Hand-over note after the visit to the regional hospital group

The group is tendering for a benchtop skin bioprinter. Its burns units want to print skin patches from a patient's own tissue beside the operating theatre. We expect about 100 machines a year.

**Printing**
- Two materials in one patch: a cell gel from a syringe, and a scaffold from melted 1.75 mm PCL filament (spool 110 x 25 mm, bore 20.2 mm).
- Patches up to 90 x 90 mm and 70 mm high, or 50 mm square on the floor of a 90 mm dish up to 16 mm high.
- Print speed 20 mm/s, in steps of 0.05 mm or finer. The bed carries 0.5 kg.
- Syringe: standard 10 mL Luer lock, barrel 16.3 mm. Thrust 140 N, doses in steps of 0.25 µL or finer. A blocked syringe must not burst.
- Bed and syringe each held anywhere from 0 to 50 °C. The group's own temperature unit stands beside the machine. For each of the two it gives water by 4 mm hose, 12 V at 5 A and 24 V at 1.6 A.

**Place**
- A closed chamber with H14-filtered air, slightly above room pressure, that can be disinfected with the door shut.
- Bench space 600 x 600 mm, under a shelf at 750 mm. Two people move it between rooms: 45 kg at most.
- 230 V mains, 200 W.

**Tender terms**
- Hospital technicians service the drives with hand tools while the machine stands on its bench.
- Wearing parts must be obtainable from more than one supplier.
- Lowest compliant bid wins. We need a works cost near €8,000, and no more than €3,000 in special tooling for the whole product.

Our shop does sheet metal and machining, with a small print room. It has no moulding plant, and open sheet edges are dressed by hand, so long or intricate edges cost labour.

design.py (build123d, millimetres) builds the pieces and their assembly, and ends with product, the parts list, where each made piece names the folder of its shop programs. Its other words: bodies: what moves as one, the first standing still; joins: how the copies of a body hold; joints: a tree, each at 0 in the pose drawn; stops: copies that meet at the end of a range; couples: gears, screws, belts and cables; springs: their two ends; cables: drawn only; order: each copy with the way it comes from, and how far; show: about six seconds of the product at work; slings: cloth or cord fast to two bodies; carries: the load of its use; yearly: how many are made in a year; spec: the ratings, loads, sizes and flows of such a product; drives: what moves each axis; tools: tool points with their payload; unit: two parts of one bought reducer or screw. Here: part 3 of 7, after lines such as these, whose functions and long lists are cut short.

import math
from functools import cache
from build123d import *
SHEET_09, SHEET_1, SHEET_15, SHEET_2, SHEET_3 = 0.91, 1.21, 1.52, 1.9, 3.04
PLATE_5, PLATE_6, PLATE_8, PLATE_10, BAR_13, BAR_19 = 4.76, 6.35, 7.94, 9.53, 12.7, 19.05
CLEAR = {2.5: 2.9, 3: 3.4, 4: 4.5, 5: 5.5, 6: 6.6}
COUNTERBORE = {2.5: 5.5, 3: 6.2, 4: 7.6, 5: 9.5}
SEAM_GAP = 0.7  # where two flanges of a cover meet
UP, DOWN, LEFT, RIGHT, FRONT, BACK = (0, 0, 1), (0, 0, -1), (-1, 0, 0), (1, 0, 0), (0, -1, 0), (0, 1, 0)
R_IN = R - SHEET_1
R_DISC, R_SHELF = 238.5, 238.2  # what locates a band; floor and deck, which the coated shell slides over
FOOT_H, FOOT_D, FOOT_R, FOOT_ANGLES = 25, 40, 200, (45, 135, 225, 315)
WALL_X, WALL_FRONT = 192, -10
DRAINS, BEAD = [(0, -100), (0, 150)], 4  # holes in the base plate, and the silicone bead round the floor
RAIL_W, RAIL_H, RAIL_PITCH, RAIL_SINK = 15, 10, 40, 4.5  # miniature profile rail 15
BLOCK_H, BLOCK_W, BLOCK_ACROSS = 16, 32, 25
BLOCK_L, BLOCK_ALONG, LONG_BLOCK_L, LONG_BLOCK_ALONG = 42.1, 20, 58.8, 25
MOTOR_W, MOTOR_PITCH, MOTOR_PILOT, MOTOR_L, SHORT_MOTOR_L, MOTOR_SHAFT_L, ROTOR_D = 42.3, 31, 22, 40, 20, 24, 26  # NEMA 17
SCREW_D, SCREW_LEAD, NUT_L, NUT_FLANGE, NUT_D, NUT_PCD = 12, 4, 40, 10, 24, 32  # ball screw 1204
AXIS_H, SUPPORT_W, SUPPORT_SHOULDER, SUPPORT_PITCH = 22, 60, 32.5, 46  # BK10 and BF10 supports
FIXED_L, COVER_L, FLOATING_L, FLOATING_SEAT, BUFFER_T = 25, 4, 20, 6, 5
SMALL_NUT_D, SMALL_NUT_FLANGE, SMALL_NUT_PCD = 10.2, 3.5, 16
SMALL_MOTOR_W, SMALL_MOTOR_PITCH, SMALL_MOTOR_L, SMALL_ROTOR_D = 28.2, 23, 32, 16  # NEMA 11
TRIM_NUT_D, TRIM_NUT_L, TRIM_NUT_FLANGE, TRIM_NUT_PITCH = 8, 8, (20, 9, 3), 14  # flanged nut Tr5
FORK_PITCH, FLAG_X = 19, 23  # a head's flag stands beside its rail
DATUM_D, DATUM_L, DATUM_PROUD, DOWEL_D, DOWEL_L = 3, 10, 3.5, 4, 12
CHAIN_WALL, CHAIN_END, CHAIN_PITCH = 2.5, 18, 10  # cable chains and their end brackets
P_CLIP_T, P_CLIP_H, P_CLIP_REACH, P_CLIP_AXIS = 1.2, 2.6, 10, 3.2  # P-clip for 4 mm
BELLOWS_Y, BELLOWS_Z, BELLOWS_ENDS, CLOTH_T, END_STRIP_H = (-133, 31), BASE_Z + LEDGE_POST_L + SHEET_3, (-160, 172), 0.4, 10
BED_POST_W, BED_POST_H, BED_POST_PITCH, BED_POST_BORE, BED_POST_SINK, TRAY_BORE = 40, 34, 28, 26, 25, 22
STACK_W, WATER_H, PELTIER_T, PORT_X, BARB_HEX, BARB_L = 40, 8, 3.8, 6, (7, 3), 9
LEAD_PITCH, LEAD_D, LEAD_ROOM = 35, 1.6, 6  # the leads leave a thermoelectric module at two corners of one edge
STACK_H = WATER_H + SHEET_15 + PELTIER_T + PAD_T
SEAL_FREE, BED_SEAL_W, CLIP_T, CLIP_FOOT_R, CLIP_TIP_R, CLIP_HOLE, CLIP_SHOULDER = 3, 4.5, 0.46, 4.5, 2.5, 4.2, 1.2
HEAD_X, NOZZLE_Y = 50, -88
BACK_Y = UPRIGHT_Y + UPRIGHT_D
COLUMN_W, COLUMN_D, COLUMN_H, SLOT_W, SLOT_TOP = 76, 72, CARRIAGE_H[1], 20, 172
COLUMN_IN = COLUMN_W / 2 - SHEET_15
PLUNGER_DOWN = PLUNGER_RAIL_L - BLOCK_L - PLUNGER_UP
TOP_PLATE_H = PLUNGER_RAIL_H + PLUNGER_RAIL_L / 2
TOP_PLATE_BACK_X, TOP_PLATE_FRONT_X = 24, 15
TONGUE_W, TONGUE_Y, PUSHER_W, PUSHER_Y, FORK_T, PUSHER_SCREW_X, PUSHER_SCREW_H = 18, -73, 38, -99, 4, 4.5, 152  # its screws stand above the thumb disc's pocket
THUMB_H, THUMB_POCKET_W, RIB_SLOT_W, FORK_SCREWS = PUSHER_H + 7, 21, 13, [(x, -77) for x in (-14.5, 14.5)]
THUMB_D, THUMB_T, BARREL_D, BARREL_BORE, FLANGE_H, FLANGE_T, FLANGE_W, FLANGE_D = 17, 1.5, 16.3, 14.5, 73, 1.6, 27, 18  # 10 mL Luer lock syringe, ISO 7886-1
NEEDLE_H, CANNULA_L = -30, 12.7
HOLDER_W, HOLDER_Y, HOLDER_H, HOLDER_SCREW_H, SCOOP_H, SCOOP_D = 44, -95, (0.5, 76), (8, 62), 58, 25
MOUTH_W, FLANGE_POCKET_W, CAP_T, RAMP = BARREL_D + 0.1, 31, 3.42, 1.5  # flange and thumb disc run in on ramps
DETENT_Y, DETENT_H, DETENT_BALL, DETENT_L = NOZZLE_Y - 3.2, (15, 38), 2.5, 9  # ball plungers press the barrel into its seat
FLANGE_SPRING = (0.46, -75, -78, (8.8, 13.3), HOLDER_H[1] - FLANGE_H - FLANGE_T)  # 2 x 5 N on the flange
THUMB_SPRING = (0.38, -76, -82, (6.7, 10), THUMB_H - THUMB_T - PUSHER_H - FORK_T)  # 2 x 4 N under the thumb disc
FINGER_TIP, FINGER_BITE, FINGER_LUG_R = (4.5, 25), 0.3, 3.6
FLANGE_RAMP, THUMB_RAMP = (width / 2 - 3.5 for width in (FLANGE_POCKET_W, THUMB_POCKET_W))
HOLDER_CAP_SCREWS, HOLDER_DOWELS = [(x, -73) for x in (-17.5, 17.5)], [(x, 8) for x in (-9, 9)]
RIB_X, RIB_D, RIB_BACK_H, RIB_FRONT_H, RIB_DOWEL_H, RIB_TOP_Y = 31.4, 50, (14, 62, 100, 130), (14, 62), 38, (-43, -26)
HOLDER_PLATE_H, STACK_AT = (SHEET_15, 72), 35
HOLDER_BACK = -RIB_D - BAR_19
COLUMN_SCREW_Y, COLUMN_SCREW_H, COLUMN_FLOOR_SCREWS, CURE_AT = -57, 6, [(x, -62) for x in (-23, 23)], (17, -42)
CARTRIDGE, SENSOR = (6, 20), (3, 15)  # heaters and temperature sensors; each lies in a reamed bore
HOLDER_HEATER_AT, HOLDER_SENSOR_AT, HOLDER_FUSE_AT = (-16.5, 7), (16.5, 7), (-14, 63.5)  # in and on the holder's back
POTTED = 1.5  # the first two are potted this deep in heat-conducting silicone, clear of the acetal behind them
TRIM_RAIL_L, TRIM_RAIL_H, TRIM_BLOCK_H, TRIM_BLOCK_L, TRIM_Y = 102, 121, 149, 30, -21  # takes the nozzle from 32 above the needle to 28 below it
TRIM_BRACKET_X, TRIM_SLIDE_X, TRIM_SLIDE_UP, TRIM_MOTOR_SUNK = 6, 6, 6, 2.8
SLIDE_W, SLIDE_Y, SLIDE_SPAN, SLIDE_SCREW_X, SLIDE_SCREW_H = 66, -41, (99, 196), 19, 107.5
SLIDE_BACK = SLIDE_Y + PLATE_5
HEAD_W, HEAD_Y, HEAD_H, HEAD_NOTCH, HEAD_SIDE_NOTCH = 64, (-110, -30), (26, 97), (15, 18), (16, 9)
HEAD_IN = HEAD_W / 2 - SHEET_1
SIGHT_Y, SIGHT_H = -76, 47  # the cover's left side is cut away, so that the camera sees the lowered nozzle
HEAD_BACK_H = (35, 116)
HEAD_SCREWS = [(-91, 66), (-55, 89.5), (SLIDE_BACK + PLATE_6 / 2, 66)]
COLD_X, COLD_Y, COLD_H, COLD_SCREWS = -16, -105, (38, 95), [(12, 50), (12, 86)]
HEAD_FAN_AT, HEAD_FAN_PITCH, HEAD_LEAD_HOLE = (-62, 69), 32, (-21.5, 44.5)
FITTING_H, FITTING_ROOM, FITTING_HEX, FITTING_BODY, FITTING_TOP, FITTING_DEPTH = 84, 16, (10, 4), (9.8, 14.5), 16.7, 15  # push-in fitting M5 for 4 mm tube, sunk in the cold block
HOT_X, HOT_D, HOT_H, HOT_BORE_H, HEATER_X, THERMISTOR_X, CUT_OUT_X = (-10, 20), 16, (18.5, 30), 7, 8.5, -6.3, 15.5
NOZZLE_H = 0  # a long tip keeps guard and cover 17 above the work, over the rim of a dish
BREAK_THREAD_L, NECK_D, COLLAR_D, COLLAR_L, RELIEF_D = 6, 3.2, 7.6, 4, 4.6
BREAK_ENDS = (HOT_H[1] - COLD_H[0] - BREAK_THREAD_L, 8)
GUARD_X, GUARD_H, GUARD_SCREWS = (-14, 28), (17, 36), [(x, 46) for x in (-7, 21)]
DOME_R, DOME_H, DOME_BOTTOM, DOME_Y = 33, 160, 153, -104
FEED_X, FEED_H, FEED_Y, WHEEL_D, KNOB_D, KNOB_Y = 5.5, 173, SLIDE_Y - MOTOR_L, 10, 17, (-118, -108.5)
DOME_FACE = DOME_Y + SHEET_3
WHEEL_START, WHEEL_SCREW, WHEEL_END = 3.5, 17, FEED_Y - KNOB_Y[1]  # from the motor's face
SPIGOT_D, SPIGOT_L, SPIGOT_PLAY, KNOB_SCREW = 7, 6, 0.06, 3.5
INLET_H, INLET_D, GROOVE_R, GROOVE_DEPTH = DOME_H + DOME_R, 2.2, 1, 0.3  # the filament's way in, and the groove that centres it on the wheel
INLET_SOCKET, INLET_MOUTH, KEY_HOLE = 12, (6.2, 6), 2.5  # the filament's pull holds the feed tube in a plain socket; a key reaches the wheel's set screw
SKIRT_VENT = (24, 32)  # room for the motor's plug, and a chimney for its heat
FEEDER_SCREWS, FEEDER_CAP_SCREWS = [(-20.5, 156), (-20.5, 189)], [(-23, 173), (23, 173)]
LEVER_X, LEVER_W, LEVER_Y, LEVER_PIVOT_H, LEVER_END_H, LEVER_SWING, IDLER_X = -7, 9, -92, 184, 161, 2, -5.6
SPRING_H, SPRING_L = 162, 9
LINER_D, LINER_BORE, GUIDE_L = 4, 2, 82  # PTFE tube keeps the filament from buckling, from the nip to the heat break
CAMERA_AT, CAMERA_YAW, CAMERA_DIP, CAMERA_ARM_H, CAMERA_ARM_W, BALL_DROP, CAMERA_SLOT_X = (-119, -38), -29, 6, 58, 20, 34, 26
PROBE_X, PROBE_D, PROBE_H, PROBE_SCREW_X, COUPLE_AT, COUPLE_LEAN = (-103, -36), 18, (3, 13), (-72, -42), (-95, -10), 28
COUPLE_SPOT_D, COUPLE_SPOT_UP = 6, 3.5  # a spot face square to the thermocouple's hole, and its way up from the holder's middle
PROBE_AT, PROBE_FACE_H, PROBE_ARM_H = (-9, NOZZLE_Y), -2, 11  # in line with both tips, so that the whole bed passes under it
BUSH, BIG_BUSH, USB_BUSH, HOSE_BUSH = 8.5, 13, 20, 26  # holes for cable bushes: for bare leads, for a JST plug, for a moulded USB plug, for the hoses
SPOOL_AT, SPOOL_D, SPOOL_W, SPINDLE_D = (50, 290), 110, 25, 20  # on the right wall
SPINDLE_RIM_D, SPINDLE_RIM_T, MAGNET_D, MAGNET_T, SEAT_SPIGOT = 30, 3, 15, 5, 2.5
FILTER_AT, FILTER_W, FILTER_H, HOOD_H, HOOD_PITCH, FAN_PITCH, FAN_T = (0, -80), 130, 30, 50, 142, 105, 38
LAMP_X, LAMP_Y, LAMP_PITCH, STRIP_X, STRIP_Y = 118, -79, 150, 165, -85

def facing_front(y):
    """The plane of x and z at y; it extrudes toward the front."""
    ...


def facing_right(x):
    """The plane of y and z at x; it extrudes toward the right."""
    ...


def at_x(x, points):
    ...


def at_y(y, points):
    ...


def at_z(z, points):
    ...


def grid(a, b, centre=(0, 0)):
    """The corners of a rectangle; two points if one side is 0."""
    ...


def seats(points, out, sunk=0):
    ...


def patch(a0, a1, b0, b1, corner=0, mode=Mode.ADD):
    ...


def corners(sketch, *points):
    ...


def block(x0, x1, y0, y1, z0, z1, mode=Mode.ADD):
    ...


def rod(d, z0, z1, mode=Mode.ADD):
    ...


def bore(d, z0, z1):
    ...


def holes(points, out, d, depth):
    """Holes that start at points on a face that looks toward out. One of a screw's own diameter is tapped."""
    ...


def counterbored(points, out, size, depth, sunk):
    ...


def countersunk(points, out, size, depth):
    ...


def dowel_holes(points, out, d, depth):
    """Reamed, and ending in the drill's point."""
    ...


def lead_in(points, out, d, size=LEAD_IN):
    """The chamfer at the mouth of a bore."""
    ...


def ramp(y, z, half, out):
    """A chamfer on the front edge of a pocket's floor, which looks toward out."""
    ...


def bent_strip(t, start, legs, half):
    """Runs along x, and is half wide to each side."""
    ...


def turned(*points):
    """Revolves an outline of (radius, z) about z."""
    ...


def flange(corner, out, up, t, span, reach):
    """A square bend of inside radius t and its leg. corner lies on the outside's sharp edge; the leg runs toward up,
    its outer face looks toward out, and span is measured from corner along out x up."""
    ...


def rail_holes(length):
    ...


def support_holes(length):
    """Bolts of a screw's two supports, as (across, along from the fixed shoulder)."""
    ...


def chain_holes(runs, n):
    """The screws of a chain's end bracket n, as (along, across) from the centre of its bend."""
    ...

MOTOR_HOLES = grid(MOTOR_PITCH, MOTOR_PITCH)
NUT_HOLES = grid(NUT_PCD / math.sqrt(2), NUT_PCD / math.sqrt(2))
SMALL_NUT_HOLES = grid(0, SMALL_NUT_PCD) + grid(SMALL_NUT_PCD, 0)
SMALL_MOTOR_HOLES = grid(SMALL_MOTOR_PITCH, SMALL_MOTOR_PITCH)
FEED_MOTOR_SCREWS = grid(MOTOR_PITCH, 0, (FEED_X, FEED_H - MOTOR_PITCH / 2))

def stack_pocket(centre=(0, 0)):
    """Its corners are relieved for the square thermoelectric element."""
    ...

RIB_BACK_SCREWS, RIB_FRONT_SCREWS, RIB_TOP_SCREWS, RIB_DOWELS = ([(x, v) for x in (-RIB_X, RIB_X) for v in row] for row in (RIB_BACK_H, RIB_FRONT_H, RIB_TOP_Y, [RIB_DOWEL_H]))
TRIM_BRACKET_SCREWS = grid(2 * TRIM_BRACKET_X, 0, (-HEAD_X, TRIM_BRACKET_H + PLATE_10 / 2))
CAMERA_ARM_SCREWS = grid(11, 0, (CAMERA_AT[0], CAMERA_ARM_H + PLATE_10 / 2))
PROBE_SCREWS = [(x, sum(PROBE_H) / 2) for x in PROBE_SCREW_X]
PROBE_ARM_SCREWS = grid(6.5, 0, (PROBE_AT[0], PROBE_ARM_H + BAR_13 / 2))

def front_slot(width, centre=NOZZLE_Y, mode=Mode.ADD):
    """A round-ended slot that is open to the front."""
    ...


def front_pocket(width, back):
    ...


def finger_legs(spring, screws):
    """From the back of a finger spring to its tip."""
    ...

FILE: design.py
def finger_spring(spring, screws):
    """Two fingers on a screwed bar; x runs toward the front."""
    t, free, _, (inner, outer), _ = spring
    across, at = screws[1][0], -screws[1][1]
    with BuildPart() as leaf:
        bent_strip(t, at - FINGER_LUG_R, finger_legs(spring, screws), across + FINGER_LUG_R)
        with BuildSketch():
            patch(at - FINGER_LUG_R, -free, -across, across)
            patch(-free, -PUSHER_Y, inner, outer)
            patch(-free, -PUSHER_Y, -outer, -inner)
            with Locations(*grid(0, 2 * across, (at, 0))):
                Circle(FINGER_LUG_R)
                Circle(CLEAR[3] / 2, mode=Mode.SUBTRACT)
        extrude(amount=4, both=True, mode=Mode.INTERSECT)
    return leaf.part


def make_thumb_spring():
    """Holds the thumb disc against the pusher, so that suck-back has no lost motion."""
    return finger_spring(THUMB_SPRING, FORK_SCREWS)


def make_flange_spring():
    """Holds the barrel's flange down on its seat."""
    return finger_spring(FLANGE_SPRING, HOLDER_CAP_SCREWS)


def make_syringe_holder():
    """Takes a 10 mL barrel, which clicks in past two ball plungers."""
    low, high = HOLDER_H
    with BuildPart() as holder:
        with BuildSketch(Plane.XY.offset(low)) as outline:
            patch(-HOLDER_W / 2, HOLDER_W / 2, HOLDER_Y, HOLDER_BACK)
            front_slot(MOUTH_W, mode=Mode.SUBTRACT)
            chamfer(corners(outline, *grid(MOUTH_W, 0, (0, HOLDER_Y))), 1)
        extrude(amount=high - low)
        with BuildSketch(Plane.XY.offset(FLANGE_H)):
            front_pocket(FLANGE_POCKET_W, NOZZLE_Y + FLANGE_D / 2 + 1)
        extrude(amount=high - FLANGE_H, mode=Mode.SUBTRACT)
        ramp(HOLDER_Y, FLANGE_H, FLANGE_RAMP, UP)
        holes([(HOLDER_W / 2, HOLDER_Y + 1, SCOOP_H)], RIGHT, SCOOP_D, HOLDER_W)  # room for the fingers
        counterbored([(0, NOZZLE_Y, z) for z in HOLDER_SCREW_H], FRONT, 3, HOLDER_BACK - NOZZLE_Y, 12)
        holes(at_z(high, HOLDER_CAP_SCREWS), UP, 3, 9)
        holes([(-HOLDER_W / 2, DETENT_Y, z) for z in DETENT_H], LEFT, 4, HOLDER_W / 2)
        dowel_holes(at_y(HOLDER_BACK, HOLDER_DOWELS), BACK, DOWEL_D, 8)
        for place, (d, length) in ((HOLDER_HEATER_AT, CARTRIDGE), (HOLDER_SENSOR_AT, SENSOR)):
            dowel_holes(at_y(HOLDER_BACK, [place]), BACK, d + 0.1, POTTED + length + 0.5)
    return holder.part


def make_holder_cap():
    with BuildPart() as cap:
        with BuildSketch():
            patch(-HOLDER_W / 2, HOLDER_W / 2, HOLDER_Y, HOLDER_BACK)
            front_slot(BARREL_D + 0.7, mode=Mode.SUBTRACT)
        extrude(amount=CAP_T)
        with BuildSketch():
            front_pocket(2 * FLANGE_SPRING[3][1] + 1, FLANGE_SPRING[1])
        extrude(amount=1.5, mode=Mode.SUBTRACT)
        countersunk(at_z(CAP_T, HOLDER_CAP_SCREWS), UP, 3, CAP_T)
    return cap.part


def make_holder_plate():
    """Insulates the holder and houses its thermal stack."""
    with BuildPart() as plate:
        with BuildSketch(facing_front(-RIB_D)):
            patch(-COLUMN_IN, COLUMN_IN, *HOLDER_PLATE_H)
            with Locations((0, STACK_AT)):
                Circle(BED_POST_BORE / 2, mode=Mode.SUBTRACT)
        extrude(amount=BAR_19)
        with BuildSketch(facing_front(HOLDER_BACK)):
            stack_pocket((0, STACK_AT))
            patch(0, STACK_W / 2 + LEAD_ROOM + 0.5, STACK_AT - 4, STACK_AT + 4, 3.5)
        extrude(amount=-STACK_H, mode=Mode.SUBTRACT)
        with BuildSketch(facing_front(HOLDER_BACK)):
            patch(STACK_W / 2 - 9, STACK_W / 2 + LEAD_ROOM + 0.5, STACK_AT - STACK_W / 2 - 1.5, STACK_AT + STACK_W / 2 + 1.5, 3.5)  # for the module's two leads
        extrude(amount=WATER_H - STACK_H, mode=Mode.SUBTRACT)
        holes([(STACK_W / 2 + LEAD_ROOM / 2, HOLDER_BACK, STACK_AT)], FRONT, 5.5, BAR_19)  # for the module's leads
        for place, d in ((HOLDER_HEATER_AT, 4.5), (HOLDER_SENSOR_AT, 2.5), (HOLDER_FUSE_AT, 9.5)):  # the first two pass the leads
            holes(at_y(HOLDER_BACK, [place]), FRONT, d, BAR_19)
        counterbored(at_y(HOLDER_BACK, RIB_FRONT_SCREWS), FRONT, 4, BAR_19, 4.5)
        holes([(0, HOLDER_BACK, z) for z in HOLDER_SCREW_H], FRONT, CLEAR[3], BAR_19)
        holes(at_y(HOLDER_BACK, HOLDER_DOWELS), FRONT, DOWEL_D, 8)
        holes(at_y(-RIB_D, RIB_DOWELS), BACK, DOWEL_D, 8)
        for side in (LEFT, RIGHT):
            holes([(side[0] * COLUMN_IN, COLUMN_SCREW_Y, COLUMN_SCREW_H)], side, 3, 10)
        holes(at_z(HOLDER_PLATE_H[0], COLUMN_FLOOR_SCREWS), DOWN, 3, 10)
    return plate.part


def make_column_floor():
    with BuildPart() as floor:
        with BuildSketch():
            patch(0.3 - COLUMN_IN, COLUMN_IN - 0.3, HOLDER_BACK + 0.3, -0.5, 2)
            with Locations(*COLUMN_FLOOR_SCREWS):
                Circle(CLEAR[3] / 2, mode=Mode.SUBTRACT)
            with Locations(CURE_AT):
                Circle(4.1, mode=Mode.SUBTRACT)
        extrude(amount=SHEET_15)
    return floor.part


def make_column_cover():
    """A front with two sides and a top bent back from it; the sides close the top's edges."""
    t, half, front, rear, high = SHEET_15, COLUMN_W / 2, -COLUMN_D, -0.5, COLUMN_H
    with BuildPart() as cover:
        block(2 * t - half, half - 2 * t, front, front + t, 0, high - 2 * t)
        flange((half, front, 0), RIGHT, BACK, t, (0, high - 2 * t), rear - front)
        flange((-half, front, 0), LEFT, BACK, t, (2 * t - high, 0), rear - front)
        flange((0, front, high), UP, BACK, t, (2 * t - half, half - 2 * t), rear - front)
        block(t + SEAM_GAP - half, half - t - SEAM_GAP, front + 3 * t, rear, high - t, high)
        for x in (-half, half - t):
            block(x, x + t, front + 3 * t, rear, high - 2 * t, high)
        with BuildSketch(facing_front(SHEET_15 - COLUMN_D)):
            patch(-HOLDER_W / 2 - 0.5, HOLDER_W / 2 + 0.5, -1, HOLDER_H[1] + CAP_T + 1.5)
            patch(-SLOT_W / 2, SLOT_W / 2, HOLDER_H[1], SLOT_TOP)
        extrude(amount=SHEET_15, mode=Mode.SUBTRACT)
        holes(at_y(-COLUMN_D, grid(2 * TOP_PLATE_FRONT_X, 0, (0, TOP_PLATE_H + PLATE_10 / 2))), FRONT, CLEAR[3], SHEET_15)
        holes([(COLUMN_W / 2, COLUMN_SCREW_Y, COLUMN_SCREW_H)], RIGHT, CLEAR[3], COLUMN_W)
    return cover.part


# ---------------------------------------------------------------- filament head
TRIM_SLIDE_SCREWS = grid(2 * TRIM_SLIDE_X, 0, (0, TRIM_BLOCK_H + TRIM_SLIDE_UP))
SLIDE_SCREWS = grid(2 * SLIDE_SCREW_X, 0, (0, SLIDE_SCREW_H))


def make_trim_block():
    """Rests on the flange of its nut."""
    half = TRIM_BLOCK_L / 2
    with BuildPart() as body:
        with BuildSketch(Plane.XY.offset(-half)):
            patch(-17, FLAG_X + 4, SLIDE_BACK, -BLOCK_H)
        extrude(amount=TRIM_BLOCK_L)
        counterbored(at_y(SLIDE_BACK, grid(BLOCK_ACROSS, BLOCK_ALONG)), FRONT, 3, -BLOCK_H - SLIDE_BACK, 3.7)
        holes([(x, SLIDE_BACK, TRIM_SLIDE_UP) for x, _ in TRIM_SLIDE_SCREWS], FRONT, 4, 11)
        holes([(0, TRIM_Y, -half)], DOWN, TRIM_NUT_D + 0.1, TRIM_BLOCK_L)
        holes(at_z(-half, grid(TRIM_NUT_PITCH, 0, (0, TRIM_Y))), DOWN, 3, 9)
        holes([(FLAG_X, -BLOCK_H, 0)], BACK, 3, 10)
    return body.part

def make_trim_bracket():
    """Carries the motor that lifts the filament head, and ends its travel."""
    with BuildPart() as bracket:
        with BuildSketch():
            patch(-16.5, 16.5, SLIDE_BACK + 0.5, 0, 2)
        extrude(amount=PLATE_10)
        holes([(0, TRIM_Y, PLATE_10)], UP, MOTOR_PILOT + 0.2, PLATE_10)
        lead_in([(0, TRIM_Y, PLATE_10)], UP, MOTOR_PILOT + 0.2)
        counterbored([(x, y + TRIM_Y, 0) for x, y in SMALL_MOTOR_HOLES], DOWN, 2.5, PLATE_10, TRIM_MOTOR_SUNK)
        with BuildSketch():  # the two front counterbores run out through the edge, which leaves no thin skin there
            for x in (-SMALL_MOTOR_PITCH / 2, SMALL_MOTOR_PITCH / 2):
                patch(x - COUNTERBORE[2.5] / 2, x + COUNTERBORE[2.5] / 2, SLIDE_BACK, TRIM_Y - SMALL_MOTOR_PITCH / 2)
        extrude(amount=TRIM_MOTOR_SUNK, mode=Mode.SUBTRACT)
        holes([(x + HEAD_X, 0, PLATE_10 / 2) for x, _ in TRIM_BRACKET_SCREWS], BACK, 3, 8.5)
    return bracket.part


def make_head_slide():
    with BuildPart() as slide:
        with BuildSketch(facing_front(SLIDE_BACK)):
            patch(-SLIDE_W / 2, SLIDE_W / 2, *SLIDE_SPAN, 2)
        extrude(amount=PLATE_5)
        countersunk(at_y(SLIDE_Y, SLIDE_SCREWS + TRIM_SLIDE_SCREWS), FRONT, 4, PLATE_5)
        holes(at_y(SLIDE_Y, FEEDER_SCREWS), FRONT, CLEAR[3], PLATE_5)
    return slide.part


def make_head_back():
    with BuildPart() as back:
        with BuildSketch(facing_front(SLIDE_BACK + PLATE_6)):
            patch(-HEAD_IN, HEAD_IN, *HEAD_BACK_H)
            with Locations(HEAD_LEAD_HOLE):
                Circle(BIG_BUSH / 2, mode=Mode.SUBTRACT)
        extrude(amount=PLATE_6)
        holes(at_y(SLIDE_BACK, SLIDE_SCREWS), FRONT, 4, PLATE_6)
        holes(at_y(SLIDE_BACK, COLD_SCREWS), FRONT, CLEAR[4], PLATE_6)
        for side in (LEFT, RIGHT):
            holes([(side[0] * HEAD_IN, *HEAD_SCREWS[2])], side, 3, 9)
    return back.part


def make_cold_block():
    """The fan blows through nine bores into a duct that opens downward."""
    y, z = HEAD_FAN_AT
    with BuildPart() as body:
        with BuildSketch(Plane.XY.offset(COLD_H[0])):
            patch(COLD_X, HEAD_IN, COLD_Y, SLIDE_BACK)
        extrude(amount=COLD_H[1] - COLD_H[0])
        with BuildSketch(facing_right(HEAD_IN)):
            patch(y - 17, y + 17, COLD_H[0] - 10, z + 16, 7)
        extrude(amount=-10, mode=Mode.SUBTRACT)
        holes([(COLD_X, y + 9.5 * i, z + 9.5 * j) for i in (-1, 0, 1) for j in (-1, 0, 1)], LEFT, 7, HEAD_IN - COLD_X - 10)
        holes(at_x(COLD_X, grid(HEAD_FAN_PITCH, HEAD_FAN_PITCH, HEAD_FAN_AT)), LEFT, 3, 9)
        holes(at_x(HEAD_IN, HEAD_SCREWS[:2]), RIGHT, 3, 9)
        holes(at_y(SLIDE_BACK, COLD_SCREWS), BACK, 4, 10)
        holes(at_y(COLD_Y, GUARD_SCREWS), FRONT, 3, 8)
        holes([(0, NOZZLE_Y, COLD_H[1])], UP, LINER_D + 0.1, COLD_H[1] - COLD_H[0])
        holes([(0, NOZZLE_Y, COLD_H[1])], UP, FITTING_ROOM, COLD_H[1] - FITTING_H)  # a socket spanner goes over the fitting
        holes([(0, NOZZLE_Y, FITTING_H)], UP, 5, 8)
        holes([(0, NOZZLE_Y, COLD_H[0])], DOWN, 6, 12)
    return body.part


def make_heat_break():
    """M6 at both ends, with a thin neck between."""
    low, high, neck, collar = BREAK_ENDS[0], BREAK_ENDS[1], NECK_D / 2, COLLAR_D / 2
    with BuildPart() as tube:
        turned((1, low), (2.4, low), (3, low + 0.6), (3, low + BREAK_THREAD_L), (neck, low + BREAK_THREAD_L), (neck, -COLLAR_L), (collar, -COLLAR_L), (collar, 0),
               (RELIEF_D / 2, 0), (RELIEF_D / 2, high - BREAK_THREAD_L), (3, high - BREAK_THREAD_L), (3, high - 0.6), (2.4, high), (1, high))
    return tube.part


def make_heater_block():
    """Drawn about the nozzle's axis."""
    height = HOT_H[1] - HOT_H[0]
    with BuildPart() as body:
        with BuildSketch():
            patch(*HOT_X, -HOT_D / 2, HOT_D / 2, 1)
        extrude(amount=height)
        bore(6, 0, height)
        holes([(HEATER_X, HOT_D / 2, HOT_BORE_H)], BACK, CARTRIDGE[0] + 0.1, HOT_D)
        holes([(x, HOT_D / 2, HOT_BORE_H) for x in (THERMISTOR_X, CUT_OUT_X)], BACK, SENSOR[0] + 0.1, HOT_D)
        holes([(x, 0, 0) for x in (HEATER_X, THERMISTOR_X, CUT_OUT_X)], DOWN, 3, HOT_BORE_H)
    return body.part


def make_heat_guard():
    t, (left, right), front = SHEET_1, GUARD_X, COLD_Y - SHEET_1
    with BuildPart() as guard:
        with BuildSketch(facing_front(COLD_Y)):
            patch(left + 2 * t, right - 2 * t, *GUARD_H)
            for x, z in GUARD_SCREWS:
                patch(x - 3.5, x + 3.5, GUARD_H[0] + 5, z + 4, 2)
            with Locations(*GUARD_SCREWS):
                Circle(CLEAR[3] / 2, mode=Mode.SUBTRACT)
        extrude(amount=t)
        flange((right, front, 0), RIGHT, BACK, t, GUARD_H, 26)
        flange((left, front, 0), LEFT, BACK, t, (-GUARD_H[1], -GUARD_H[0]), 26)
    return guard.part


def make_head_cover():
    """A top with a front and two sides bent down from it; the front closes the sides' edges."""
    t, (front, rear), (low, high), half, top_rear = SHEET_1, HEAD_Y, HEAD_H, HEAD_W / 2, SLIDE_Y - 0.5
    with BuildPart() as cover:
        block(2 * t - half, half - 2 * t, front + 2 * t, top_rear, high - t, high)
        flange((half, 0, high), RIGHT, DOWN, t, (front + 2 * t, top_rear), high - low)
        flange((-half, 0, high), LEFT, DOWN, t, (-top_rear, -front - 2 * t), high - low)
        flange((0, front, high), FRONT, DOWN, t, (2 * t - half, half - 2 * t), high - low)
        block(-half, half, front, front + t, low, high - 3 * t)
        for x in (-half, half - t):
            block(x, x + t, front + t + SEAM_GAP, rear, low, high - 3 * t)
        block(-HEAD_NOTCH[0] / 2, HEAD_NOTCH[0] / 2, front, front + SHEET_1, low, low + HEAD_NOTCH[1], Mode.SUBTRACT)
        block(-half, half, rear - HEAD_SIDE_NOTCH[0], rear, low, low + HEAD_SIDE_NOTCH[1], Mode.SUBTRACT)
        block(-half, t - half, SIGHT_Y, rear, low, SIGHT_H, Mode.SUBTRACT)
        holes(at_x(half, HEAD_SCREWS), RIGHT, CLEAR[3], SHEET_1)
        holes(at_x(-half, HEAD_SCREWS[2:]), LEFT, CLEAR[3], SHEET_1)
        holes([(0, NOZZLE_Y, high)], UP, FITTING_BODY[0] + 1.2, SHEET_1)
        with BuildSketch(facing_right(-half)):  # the fan's inlet
            with Locations(HEAD_FAN_AT), GridLocations(0, 6.5, 1, 6):
                SlotOverall(34, 3.5)
        extrude(amount=SHEET_1, mode=Mode.SUBTRACT)
    return cover.part


def dome():
    with Locations((0, DOME_H)):
        Circle(DOME_R)
    patch(-DOME_R - 1, DOME_R + 1, DOME_H - DOME_R - 1, DOME_H, mode=Mode.SUBTRACT)
    patch(-DOME_R, DOME_R, DOME_BOTTOM, DOME_H)


def make_feeder_body():
    """A half-round gear case with a skirt over the motor."""
    floor, left, stop = FEED_Y - 3, LEVER_X - LEVER_W / 2 - LEVER_SWING, LEVER_X + LEVER_W / 2
    room = MOTOR_W / 2 + 0.35
    skirt = FEEDER_SCREWS[0][0] - 4.5, FEED_X + room + 1.8, FEED_H - room - 1.8, FEED_H + room + 1.8
    with BuildPart() as body:
        with BuildSketch(facing_front(FEED_Y)):
            dome()
        extrude(amount=FEED_Y - DOME_FACE)
        with BuildSketch(facing_front(SLIDE_Y)):
            patch(*skirt, 7)
        extrude(amount=MOTOR_L)
        with BuildSketch(facing_front(FEED_Y)) as outline:
            dome()
            patch(*skirt, 7)
            fillet(corners(outline, (skirt[0], 181.5), (skirt[1], 176), (skirt[0] + 1, DOME_BOTTOM), (skirt[1] - 1, DOME_BOTTOM)), 2.6)
        extrude(amount=FEED_Y - floor)
        with BuildSketch(facing_front(SLIDE_Y)):
            patch(FEED_X - room, FEED_X + room, FEED_H - room, FEED_H + room, 6.5)
        extrude(amount=MOTOR_L, mode=Mode.SUBTRACT)
        with BuildSketch(facing_front(floor)) as case:
            Polygon((left, DOME_BOTTOM + 1.5), (-4.5, DOME_BOTTOM + 1.5), (-4.5, 164), (4.5, 164), (4.5, DOME_BOTTOM + 1.5), (25, DOME_BOTTOM + 1.5),
                    (25, 163), (18, 163), (18, 178.5), (left, 178.5), align=None)
            fillet([v for v in case.vertices() if v.Y < 160 or v.X > 20 or v.X < left + 1 or v.X > 17 and v.Y > 170], 2.6)
        extrude(amount=floor - DOME_FACE, mode=Mode.SUBTRACT)
        with BuildSketch(facing_front(LEVER_Y)):
            patch(left, stop, DOME_BOTTOM + 1.5, 170, 2.6)
            patch(left, 1.5, 164, LEVER_PIVOT_H + 5.2, 5)
        extrude(amount=LEVER_Y - DOME_FACE, mode=Mode.SUBTRACT)
        holes([(FEED_X, FEED_Y, FEED_H)], BACK, MOTOR_PILOT + 0.2, 3)
        holes(at_y(FEED_Y, FEED_MOTOR_SCREWS), BACK, CLEAR[3], 3)
        holes([(LEVER_X, LEVER_Y, LEVER_PIVOT_H)], FRONT, 3, 8.5)
        holes(at_y(DOME_FACE, FEEDER_CAP_SCREWS), FRONT, 3, 10)
        holes(at_y(SLIDE_Y, FEEDER_SCREWS), BACK, 3, 11)
        for d, depth in ((INLET_D, 16), (LINER_D + 0.1, INLET_SOCKET), INLET_MOUTH):
            holes([(0, NOZZLE_Y, INLET_H)], UP, d, depth)
        holes([(FEED_X, FEED_Y - WHEEL_SCREW, INLET_H)], UP, KEY_HOLE, 16)
        holes([(0, NOZZLE_Y, DOME_BOTTOM)], DOWN, LINER_D + 0.1, 15)
        holes([(-DOME_R, LEVER_Y - PLATE_5 / 2, SPRING_H)], LEFT, 6, DOME_R + left)
        block(FEED_X - SKIRT_VENT[0] / 2, FEED_X + SKIRT_VENT[0] / 2, SLIDE_Y - SKIRT_VENT[1], SLIDE_Y, skirt[2], skirt[3], Mode.SUBTRACT)
    return body.part


def make_feeder_cap():
    with BuildPart() as cap:
        with BuildSketch(facing_front(DOME_FACE)):
            dome()
            with Locations((FEED_X, FEED_H)):
                Circle(WHEEL_D / 2 + 0.5, mode=Mode.SUBTRACT)
        extrude(amount=SHEET_3)
        countersunk(at_y(DOME_Y, FEEDER_CAP_SCREWS), FRONT, 3, SHEET_3)
    return cap.part


def make_feed_wheel():
    """Knurled where it grips the filament; its spigot takes the knob."""
    spigot = (SPIGOT_D - SPIGOT_PLAY) / 2
    with BuildPart() as wheel:
        turned((0, WHEEL_START), (WHEEL_D / 2, WHEEL_START), (WHEEL_D / 2, WHEEL_END), (spigot, WHEEL_END), (spigot, WHEEL_END + SPIGOT_L - 0.5), (spigot - 0.5, WHEEL_END + SPIGOT_L), (0, WHEEL_END + SPIGOT_L))
        bore(5.02, WHEEL_START, MOTOR_SHAFT_L + 1)
        with Locations((0, 0, FEED_Y - NOZZLE_Y)):
            Torus(WHEEL_D / 2 - GROOVE_DEPTH + GROOVE_R, GROOVE_R, mode=Mode.SUBTRACT)
        holes([(0, WHEEL_D / 2, WHEEL_SCREW)], BACK, 3, WHEEL_D / 2)
    return wheel.part


def make_feed_knob():
    """A set screw holds it, so that it comes off before the cap."""
    length = KNOB_Y[1] - KNOB_Y[0]
    with BuildPart() as knob:
        turned((0, 0), (KNOB_D / 2, 0), (KNOB_D / 2, length - 1), (KNOB_D / 2 - 1, length), (0, length))
        bore(SPIGOT_D, 0, SPIGOT_L + 1)
        holes([(0, -KNOB_D / 2, KNOB_SCREW)], FRONT, 3, KNOB_D / 2)
    return knob.part


def make_idler_lever():
    """Drawn from its pivot."""
    length = LEVER_PIVOT_H - LEVER_END_H
    with BuildPart() as lever:
        with BuildSketch():
            with Locations((0, -length / 2)):
                SlotCenterToCenter(length, LEVER_W, rotation=90)
        extrude(amount=PLATE_5)
        holes([(0, 0, PLATE_5)], UP, 4.1, PLATE_5)
        holes([(IDLER_X - LEVER_X, FEED_H - LEVER_PIVOT_H, PLATE_5)], UP, 3, PLATE_5)
    return lever.part


SPRING_D, SPRING_WIRE = 4.8, 0.7


def make_idler_spring():
    with BuildPart() as spring:
        rod(SPRING_D, 0, SPRING_L)
        bore(SPRING_D - 2 * SPRING_WIRE, 0, SPRING_L)
    return spring.part


# ---------------------------------------------------------------- small fittings
def make_camera_arm():
    """Drawn about the ball mount's stud."""
    with BuildPart() as arm:
        with BuildSketch():
            Circle(CAMERA_ARM_W / 2)
            patch(-CAMERA_ARM_W / 2, CAMERA_ARM_W / 2, 0, -CAMERA_AT[1])
        extrude(amount=PLATE_10)
        bore(CLEAR[6], 0, PLATE_10)
        holes([(x - CAMERA_AT[0], -CAMERA_AT[1], PLATE_10 / 2) for x, _ in CAMERA_ARM_SCREWS], BACK, 3, 10)
    return arm.part


COUPLE_WAY = (-math.sin(math.radians(COUPLE_LEAN)), 0, math.cos(math.radians(COUPLE_LEAN)))


def make_probe_holder():
    with BuildPart() as holder:
        with BuildSketch(Plane.XY.offset(PROBE_H[0])):
            patch(*PROBE_X, -PROBE_D, 0, 2)
        extrude(amount=PROBE_H[1] - PROBE_H[0])
        counterbored(at_y(-PROBE_D, PROBE_SCREWS), FRONT, 3, PROBE_D, 3.5)
        with Locations(*seats([(*COUPLE_AT, sum(PROBE_H) / 2)], COUPLE_WAY)):
            bore(3.1, -9, 9)
            bore(COUPLE_SPOT_D, COUPLE_SPOT_UP, 9)
    return holder.part


def make_probe_arm():
    """Reaches forward between the heads; drawn about the probe."""
    with BuildPart() as arm:
        with BuildSketch():
            patch(-BAR_13 / 2, BAR_13 / 2, -BAR_13 / 2, -PROBE_AT[1])
        extrude(amount=BAR_13)
        bore(6, 0, BAR_13)
        holes([(x - PROBE_AT[0], -PROBE_AT[1], BAR_13 / 2) for x, _ in PROBE_ARM_SCREWS], BACK, 3, 12)
    return arm.part


def make_spool_seat():
    """A steel disc for the holder's magnet, and a spigot for its bore."""
    with BuildPart() as disc:
        rod(MAGNET_D - 0.2, 0, SHEET_3)
        countersunk([(0, 0, SHEET_3)], UP, 3, SHEET_3)
    return disc.part


def make_spool_holder():
    length = SPOOL_W + 1
    with BuildPart() as holder:
        turned((0, 0), (SPINDLE_D / 2 - 0.5, 0), (SPINDLE_D / 2, 0.5), (SPINDLE_D / 2, length), (SPINDLE_RIM_D / 2, length),
               (SPINDLE_RIM_D / 2, length + SPINDLE_RIM_T), (0, length + SPINDLE_RIM_T))
        bore(MAGNET_D + 0.1, 0, SEAT_SPIGOT + MAGNET_T)
    return holder.part


# ---------------------------------------------------------------- bought: fasteners
HEADS = {"ISO4762": {2.5: (4.5, 2.5, 2), 3: (5.5, 3, 2.5), 4: (7, 4, 3), 5: (8.5, 5, 4), 6: (10, 6, 5)}, "ISO7380": {3: (5.7, 1.65, 2), 4: (7.6, 2.2, 2.5), 6: (10.5, 3.3, 4)},
         "ISO10642": {3: (6.72, 1.86, 2), 4: (8.96, 2.48, 2.5)}, "ISO4026": {3: (3, 0, 1.5), 6: (6, 0, 3)}, "TAPPING": {2.9: (5.5, 2.4, 2)}}  # across, high, key


def hexagon(across, z0, z1, mode=Mode.ADD):
    with BuildSketch(Plane.XY.offset(z0)) as outline:
        RegularPolygon(across / 2, 6, major_radius=False)
    extrude(outline.sketch, z1 - z0, mode=mode)


@cache
def make_screw(standard, d, length):
    across, high, key = HEADS[standard][d]
    r, big = d / 2, across / 2
    head = {"ISO4762": [(r, 0), (big, 0), (big, high - 0.3), (big - 0.3, high)], "ISO10642": [(r, -high), (big, 0)], "ISO4026": [(r, 0)]}.get(
        standard, [(r, 0), (big, 0), (big, 0.2 * high), (0.8 * big, 0.65 * high), (0.5 * big, high)])
    top = head[-1][1]
    with BuildPart() as screw:
        turned((0, -length), (0.8 * r, -length), (r, 0.2 * r - length), *head, (0, top))
        hexagon(key, top - 0.55 * key, top, Mode.SUBTRACT)
    return screw.part


@cache
def make_nut(d, across, high):
    with BuildPart() as nut:
        hexagon(across, 0, high)
        bore(d, 0, high)
    return nut.part


@cache
def make_ring(outer, inner, high):
    with BuildPart() as ring:
        rod(outer, 0, high)
        bore(inner, 0, high)
    return ring.part


@cache
def make_pin(d, length):
    with BuildPart() as pin:
        rod(d, 0, length)
        chamfer(pin.edges().filter_by(GeomType.CIRCLE), min(0.1 * d, 0.3))
    return pin.part


@cache
def make_standoff(d, across, length, stud):
    with BuildPart() as standoff:
        hexagon(across, 0, length)
        rod(d, -stud, 0)
        bore(d, length - 2 * d - 1, length)
    return standoff.part


@cache
def make_bush(hole, length):
    r = hole / 2 + 0.04
    with BuildPart() as bush:
        turned((r - 0.8, -length), (r - 0.3, -length), (r, 0.5 - length), (r, 0), (r + 1, 0), (r + 1, 1), (r - 0.8, 1))
    return bush.part


def make_circlip():
    with BuildPart() as clip:
        add(make_ring(10.6, 7.6, 0.8))
        block(0, 6, -0.6, 0.6, 0, 0.8, Mode.SUBTRACT)
    return clip.part


def make_insert():
    with BuildPart() as insert:
        rod(5, -6, 0)
        bore(4, -6, 0)
    return insert.part


def make_shoulder_screw():
    with BuildPart() as screw:
        turned((0, -6), (1.5, -6), (1.5, 0), (2, 0), (2, 5), (3.5, 5), (3.5, 8), (0, 8))
        hexagon(2, 6, 8, Mode.SUBTRACT)
    return screw.part


def make_clip_pivot():
    """DIN 923, M3."""
    with BuildPart() as screw:
        turned((0, -4.5), (1.5, -4.5), (1.5, 0), (2, 0), (2, CLIP_SHOULDER), (3.5, CLIP_SHOULDER), (3.5, CLIP_SHOULDER + 1.8), (0, CLIP_SHOULDER + 1.8))
        block(-4, 4, -0.4, 0.4, CLIP_SHOULDER + 0.9, CLIP_SHOULDER + 1.8, Mode.SUBTRACT)
    return screw.part


def make_detent_body():
    r = DETENT_BALL / 2
    with BuildPart() as body:
        turned((0, -DETENT_L), (1.7, -DETENT_L), (2, 0.3 - DETENT_L), (2, -0.3), (1.7, 0), (r - 0.01, 0), (r - 0.01, -0.15), (r + 0.05, -0.15), (r + 0.05, -5.5), (0, -5.5))
        block(-2, 2, -0.3, 0.3, -DETENT_L, 0.7 - DETENT_L, Mode.SUBTRACT)
    return body.part


def make_detent_ball():
    with BuildPart() as ball:
        Sphere(DETENT_BALL / 2)
    return ball.part


def make_p_clip():
    """The cable runs along y; the screw lies toward +x."""
    with BuildPart() as clip:
        with BuildSketch(facing_front(5)):
            with Locations((0, P_CLIP_AXIS)):
                Circle(P_CLIP_AXIS)
            patch(0, P_CLIP_REACH + 5, 0, P_CLIP_H)
            patch(0, P_CLIP_REACH + 5, P_CLIP_T, P_CLIP_H - P_CLIP_T, mode=Mode.SUBTRACT)
            with Locations((0, P_CLIP_AXIS)):
                Circle(P_CLIP_AXIS - P_CLIP_T, mode=Mode.SUBTRACT)
        extrude(amount=10)
        holes([(P_CLIP_REACH, 0, P_CLIP_H)], UP, 4.4, P_CLIP_H)
    return clip.part


def make_earth_stud():
    """ISO 13918 type PT, M4 x 10."""
    with BuildPart() as stud:
        turned((0, 0), (2.75, 0), (2.75, 1), (2, 1), (2, 9.6), (1.6, 10), (0, 10))
    return stud.part


def make_foot():
    with BuildPart() as foot:
        turned((0, 3), (FOOT_D / 2, 3), (FOOT_D / 2, 13), (FOOT_D / 2 - 2, 15), (4, 16), (4, FOOT_H + 7.5), (0, FOOT_H + 7.5))
    return foot.part


# ---------------------------------------------------------------- bought: guides and drives
def rail_section(length, play):
    w, n, h = RAIL_W / 2 + play, 6.3 + play, RAIL_H
    with BuildPart() as bar:
        with BuildSketch(Plane.YZ):
            Polygon((0, -play), (w, -play), (w, 4.5), (n, 5.8), (n, 6.8), (w, 8), (w, h + play), (0, h + play), align=None)
            mirror(about=Plane.YZ)
        extrude(amount=length / 2, both=True)
    return bar.part


@cache
def make_rail(length):
    with BuildPart() as rail:
        add(rail_section(length, 0))
        places = [(x, 0, RAIL_H) for x in rail_holes(length)]
        holes(places, UP, 3.5, RAIL_H)
        holes(places, UP, 6, RAIL_SINK)
    return rail.part


@cache
def make_rail_carriage(length=BLOCK_L, along=BLOCK_ALONG):
    with BuildPart() as carriage:
        block(7.7 - length / 2, length / 2 - 7.7, -BLOCK_W / 2, BLOCK_W / 2, 4, BLOCK_H)
        block(-length / 2, length / 2, 0.5 - BLOCK_W / 2, BLOCK_W / 2 - 0.5, 4, BLOCK_H - 0.6)  # end caps and wipers
        add(rail_section(length, 0.15), mode=Mode.SUBTRACT)
        holes(at_z(BLOCK_H, grid(along, BLOCK_ACROSS)), UP, 3, 4)
    return carriage.part


def motor_body(z0, z1, width):
    with BuildSketch(Plane.XY.offset(z0)) as outline:
        Rectangle(width, width)
        chamfer(outline.vertices(), 4.5 if width == MOTOR_W else 2.5)
    extrude(outline.sketch, z1 - z0)


@cache
def make_motor_caps(length, shaft, core=0, width=MOTOR_W):
    """The leads plug in at +y; core is the rotor's room in a motor that turns its own screw."""
    with BuildPart() as caps:
        motor_body(-8, 0, width)
        motor_body(-length, 9 - length, width)
        if core:
            rod(core, 9 - length, -8)
        rod(MOTOR_PILOT, 0, 2)
        bore(shaft + 0.2, -7, 2)
        holes(at_z(0, MOTOR_HOLES if width == MOTOR_W else SMALL_MOTOR_HOLES), UP, 3 if width == MOTOR_W else 2.5, 4.5)
        block(-8, 8, width / 2 - 3, width / 2, 3 - length, 8 - length, Mode.SUBTRACT)
    return caps.part


@cache
def make_motor_stator(length, core=0, width=MOTOR_W):
    with BuildPart() as stator:
        motor_body(9 - length, -8, width)
        if core:
            bore(core, 9 - length, -8)
    return stator.part


@cache
def make_motor_shaft(d=5, length=MOTOR_SHAFT_L):
    with BuildPart() as shaft:
        turned((0, -6.8), (d / 2, -6.8), (d / 2, length - 0.4), (d / 2 - 0.4, length), (0, length))
        if length == MOTOR_SHAFT_L:
            block(-3, 3, 2, 3, length - 15, length, Mode.SUBTRACT)
    return shaft.part


@cache
def make_small_nut(d):
    """The flanged nut of a screw motor, drawn from the face that bears."""
    with BuildPart() as nut:
        rod(SMALL_NUT_D, -10, SMALL_NUT_FLANGE + 1.5)
        rod(MOTOR_PILOT, 0, SMALL_NUT_FLANGE)
        bore(d + 0.1, -10, SMALL_NUT_FLANGE + 1.5)
        holes(at_z(SMALL_NUT_FLANGE, SMALL_NUT_HOLES), UP, 3, SMALL_NUT_FLANGE)
    return nut.part


def flanged_nut(d, body, length, flange_size, screws):
    """A nut with two plain holes in its flange, drawn from the face that bears."""
    w, l, t = flange_size
    with BuildPart() as nut:
        rod(max(w, l), 0, t)
        block(-w / 2, w / 2, -l / 2, l / 2, 0, t, Mode.INTERSECT)
        rod(body, t - length, 0)
        bore(d + 0.1, t - length, t)
        holes(at_z(t, screws), UP, CLEAR[3], t)
    return nut.part


def make_ball_screw(length):
    """Ends machined for BK10 and BF10 supports; drawn from the fixed shoulder."""
    r = SCREW_D / 2
    with BuildPart() as screw:
        turned((0, -51), (3.5, -51), (4, -50.5), (4, -36), (5, -36), (5, 0), (r, 0), (r, length), (4, length), (4, length + 7), (3.8, length + 7),
               (3.8, length + 7.9), (4, length + 7.9), (4, length + 9.5), (3.5, length + 10), (0, length + 10))
    return screw.part


def make_ball_nut():
    with BuildPart() as nut:
        rod(40, 0, NUT_FLANGE)
        block(-20, 20, -15, 15, 0, NUT_FLANGE, Mode.INTERSECT)
        rod(NUT_D, NUT_FLANGE - NUT_L, 0)
        bore(SCREW_D + 0.4, NUT_FLANGE - NUT_L, NUT_FLANGE)
        holes(at_z(NUT_FLANGE, NUT_HOLES + grid(NUT_PCD, 0)), UP, 4.5, NUT_FLANGE)
    return nut.part


def support_body(z0, z1, bolts):
    shoulder = SUPPORT_SHOULDER - AXIS_H
    block(-SUPPORT_W / 2, SUPPORT_W / 2, -AXIS_H, shoulder, z0, z1)
    block(-17, 17, shoulder, 17, z0, z1)
    holes(at_y(shoulder, bolts), BACK, 6.6, SUPPORT_SHOULDER)
    holes(at_y(shoulder, bolts), BACK, 10.8, 5)


def make_fixed_support():
    with BuildPart() as support:
        support_body(-FIXED_L, 0, support_holes(0)[:4])
        block(-17, 17, -17, 17, 0, COVER_L)
        bore(16.1, -FIXED_L, COVER_L)
    return support.part


def make_floating_support():
    """Drawn from the screw's shoulder."""
    with BuildPart() as support:
        support_body(-FLOATING_SEAT, FLOATING_L - FLOATING_SEAT, support_holes(0)[4:])
        bore(12.6, -FLOATING_SEAT, 7)
        bore(22, 7, FLOATING_L - FLOATING_SEAT)
    return support.part


def make_coupling():
    with BuildPart() as coupling:
        rod(20, 0, 25)
        for z in (9, 12, 15):  # the flexing cuts
            add(Pos(0, 0, z) * make_ring(20, 14, 0.8), mode=Mode.SUBTRACT)
        bore(5, 0, 12.5)
        bore(8, 12.5, 25)
    return coupling.part


def make_home_fork():
    """Its slot runs along x."""
    with BuildPart() as fork:
        block(-13, 13, -6.5, 6.5, 0, 3)
        block(-3, 3, -6.5, 6.5, 3, 15)
        block(-3, 3, -2.5, 2.5, 6, 15, Mode.SUBTRACT)
        holes(at_z(3, grid(FORK_PITCH, 0)), UP, 3.4, 3)
    return fork.part


def make_bellows(length, width, pleats):
    """Pleated cloth between two end strips, drawn along x from 0; the folds flatten as it opens."""
    count, depth = pleats
    step = (length - CLOTH_T) / (2 * count)
    high, thick = math.sqrt(depth ** 2 - step ** 2), CLOTH_T * depth / step
    folds = [(CLOTH_T / 2 + k * step, CLOTH_T / 2 + high * (k % 2)) for k in range(2 * count + 1)]
    with BuildPart() as bellows:
        with BuildSketch(facing_front(0)):
            Polygon(*[(x, z - thick / 2) for x, z in folds], *[(x, z + thick / 2) for x, z in folds[::-1]], align=None)
            patch(0, length, 0, high + CLOTH_T, mode=Mode.INTERSECT)
            patch(0, CLOTH_T, 0, END_STRIP_H)
            patch(length - CLOTH_T, length, 0, END_STRIP_H)
        extrude(amount=width / 2, both=True)
    return bellows.part


def chain_seats(size, runs, sides):
    """The holes of a chain's two end brackets, each with the way it looks."""
    r, high = size[:2]
    return [(at_y(s * (r + side * high / 2), chain_holes(runs, n)), (0, s * side, 0)) for n, (s, side) in enumerate(zip((-1, 1), sides))]


def make_chain_bracket(size, runs, sides, n=0):
    """An end bracket: countersunk if it lies inside the bend, with threaded bushes if outside."""
    (points, out), half, t = chain_seats(size, runs, sides)[n], size[2] / 2 - CHAIN_WALL, size[4]
    face = points[0][1]
    back = face - out[1] * t
    with BuildPart() as bracket:
        block(-runs[n] - CHAIN_END, -runs[n], *sorted((face, back)), -half, half)
        if sides[n] > 0:
            holes(points, out, 3, t)
        else:
            countersunk([(x, back, z) for x, _, z in points], (0, -out[1], 0), 3, t)
    return bracket.part


def make_chain(size, runs, sides):
    """A cable chain, bent about z, with the bracket of its long run."""
    r, high, wide, inside, _ = size
    with BuildPart() as chain:
        for half, wall, mode in ((high / 2, 0, Mode.ADD), (inside / 2, CHAIN_WALL, Mode.SUBTRACT)):
            with BuildSketch():
                Circle(r + half)
                Circle(r - half, mode=Mode.SUBTRACT)
                patch(-2 * r, 0, -2 * r, 2 * r, mode=Mode.SUBTRACT)
                for y, run in zip((-r, r), runs):
                    patch(-run, 0, y - half, y + half)
            extrude(amount=wide / 2 - wall, both=True, mode=mode)
        for x in range(8, runs[1] - 12, 16):  # the gaps between the cross bars
            block(-x - 8, -x, r - high, r + high, CHAIN_WALL - wide / 2, wide / 2 - CHAIN_WALL, Mode.SUBTRACT)
        add(make_chain_bracket(size, runs, sides, 1))
    return chain.part


def make_floor_seal():
    """A cove of silicone between floor and shell."""
    with BuildPart() as bead:
        turned((R_IN - BEAD, 0), (R_IN, 0), (R_IN, BEAD))
    return bead.part


def make_deck_seal():
    """Silicone in the groove between deck and shell."""
    with BuildPart() as bead:
        turned((R_SHELF, -RAMP), (R_IN, -RAMP), (R_IN, 0), (R_SHELF - RAMP, 0))
    return bead.part


def make_wall_seal():
    """Silicone round the foot of a side wall."""
    half = PLATE_6 / 2
    with BuildPart() as bead:
        with BuildSketch():
            patch(-half - BEAD, half + BEAD, WALL_FRONT - BEAD, BACK_Y)
            patch(-half, half, WALL_FRONT, BACK_Y, mode=Mode.SUBTRACT)
        extrude(amount=BEAD / 2)
    return bead.part


# ---------------------------------------------------------------- bought: heads and electrics
@cache
def make_wafer(t):
    with BuildPart() as wafer:
        with BuildSketch():
            Rectangle(STACK_W, STACK_W)
        extrude(amount=t)
    return wafer.part


def make_element():
    """A thermoelectric module, with the stubs of its leads toward +y."""
    with BuildPart() as element:
        add(make_wafer(PELTIER_T))
        with Locations(*seats([(x, STACK_W / 2, PELTIER_T / 2) for x, _ in grid(LEAD_PITCH, 0)], BACK)):
            rod(LEAD_D, 0, LEAD_ROOM - 2)
    return element.part


def make_guide_tube():
    """Its mouth is coned, and catches a filament that comes 0.9 off centre."""
    with BuildPart() as tube:
        turned((LINER_BORE / 2, 0), (LINER_D / 2, 0), (LINER_D / 2, GUIDE_L), (LINER_D / 2 - 0.2, GUIDE_L), (LINER_BORE / 2, GUIDE_L - 2.5))
    return tube.part


def make_filament_fitting():
    """The body of a push-in fitting, M5, for 4 mm tube."""
    d, high = FITTING_BODY
    with BuildPart() as fitting:
        turned((0, -4), (2, -4), (2.5, -3.5), (2.5, 0), (d / 2, 0), (d / 2, high - 0.6), (d / 2 - 0.6, high), (0, high))
        hexagon(FITTING_HEX[0], 0, FITTING_HEX[1])
        bore(2.5, -4, high)
        bore(LINER_D - 0.04, FITTING_TOP - FITTING_DEPTH, high)
        bore(6, high - 6, high)
    return fitting.part


def make_fitting_collar():
    high = FITTING_BODY[1]
    with BuildPart() as collar:
        turned((2.1, high - 4.5), (2.95, high - 4.5), (2.95, high + 1.1), (4, high + 1.1), (4, FITTING_TOP - 0.3), (3.7, FITTING_TOP), (2.1, FITTING_TOP))
    return collar.part


def make_water_fitting():
    """A miniature barb, M5, for 4 x 2.5 tube."""
    across, high = BARB_HEX
    with BuildPart() as fitting:
        turned((0, -4), (2.5, -4), (2.5, 0), (1.35, 0), (1.35, BARB_L - 3), (1.65, BARB_L - 3), (1.25, BARB_L), (0, BARB_L))
        hexagon(across, 0, high)
        bore(2.1, -4, BARB_L)
    return fitting.part

def make_barrel():
    r, inner = BARREL_D / 2, BARREL_BORE / 2
    with BuildPart() as barrel:
        with BuildSketch(Plane.XY.offset(FLANGE_H)):
            RectangleRounded(FLANGE_W, FLANGE_D, 6)
        extrude(amount=FLANGE_T)
        turned((0, -6), (2, -6), (2.2, 1), (r, 3), (r, FLANGE_H), (0, FLANGE_H))
        bore(2 * inner, 3.8, FLANGE_H + FLANGE_T)
        bore(2, -6, 4)
    return barrel.part


def make_plunger():
    tip = 4 + PLUNGER_DOWN
    with BuildPart() as plunger:
        rod(BARREL_BORE - 0.1, tip, tip + 8)
        with BuildSketch(Plane.XY.offset(tip + 8)):
            for angle in (-45, 45):
                Rectangle(10, 1.2, rotation=angle)
        extrude(amount=THUMB_H - THUMB_T - tip - 8)
        rod(THUMB_D, THUMB_H - THUMB_T, THUMB_H)
    return plunger.part


def make_needle():
    hub = NEEDLE_H + CANNULA_L
    with BuildPart() as needle:
        turned((0.15, NEEDLE_H), (0.3, NEEDLE_H), (0.3, hub), (0.8, hub), (1.2, -10), (3.5, -10), (4, 0), (2.17, 0), (2, -6), (1, -6), (0.15, -8))
    return needle.part


def make_nozzle():
    low = NOZZLE_H - HOT_H[0]
    with BuildPart() as nozzle:
        turned((0, low), (0.4, low), (1.5, low + 4), (1.5, -0.5), (3, -0.5), (3, 5.5), (0, 5.5))
        hexagon(7, -3.5, -0.5)
        bore(2, low + 4, 5.5)
        bore(0.4, low, low + 4)
    return nozzle.part


@cache
def make_fan(size, thick, pitch, hole):
    with BuildPart() as fan:
        with BuildSketch():
            RectangleRounded(size, size, 3)
            Circle(size / 2 - 1.5, mode=Mode.SUBTRACT)
            Circle(0.21 * size)
            with PolarLocations(0.33 * size, 7):
                Rectangle(0.32 * size, 0.12 * size, rotation=25)
            with GridLocations(pitch, pitch, 2, 2):
                Circle(hole / 2, mode=Mode.SUBTRACT)
        extrude(amount=thick)
    return fan.part


def make_filter():
    with BuildPart() as pack:
        block(-FILTER_W / 2, FILTER_W / 2, -FILTER_W / 2, FILTER_W / 2, 0, FILTER_H)
        with Locations((0, 0, FILTER_H)), GridLocations(8, 0, 15, 1):  # pleats
            Box(4, FILTER_W - 14, 2 * FILTER_H - 8, mode=Mode.SUBTRACT)
    return pack.part


def make_lamp_fitting():
    with BuildPart() as fitting:
        block(-10, 10, -111, 111, -6, 0)
        for y in (-111, 106):
            block(-10, 10, y, y + 5, -24, -6)
        holes(at_z(0, grid(0, LAMP_PITCH)), UP, 3, 6)
    return fitting.part
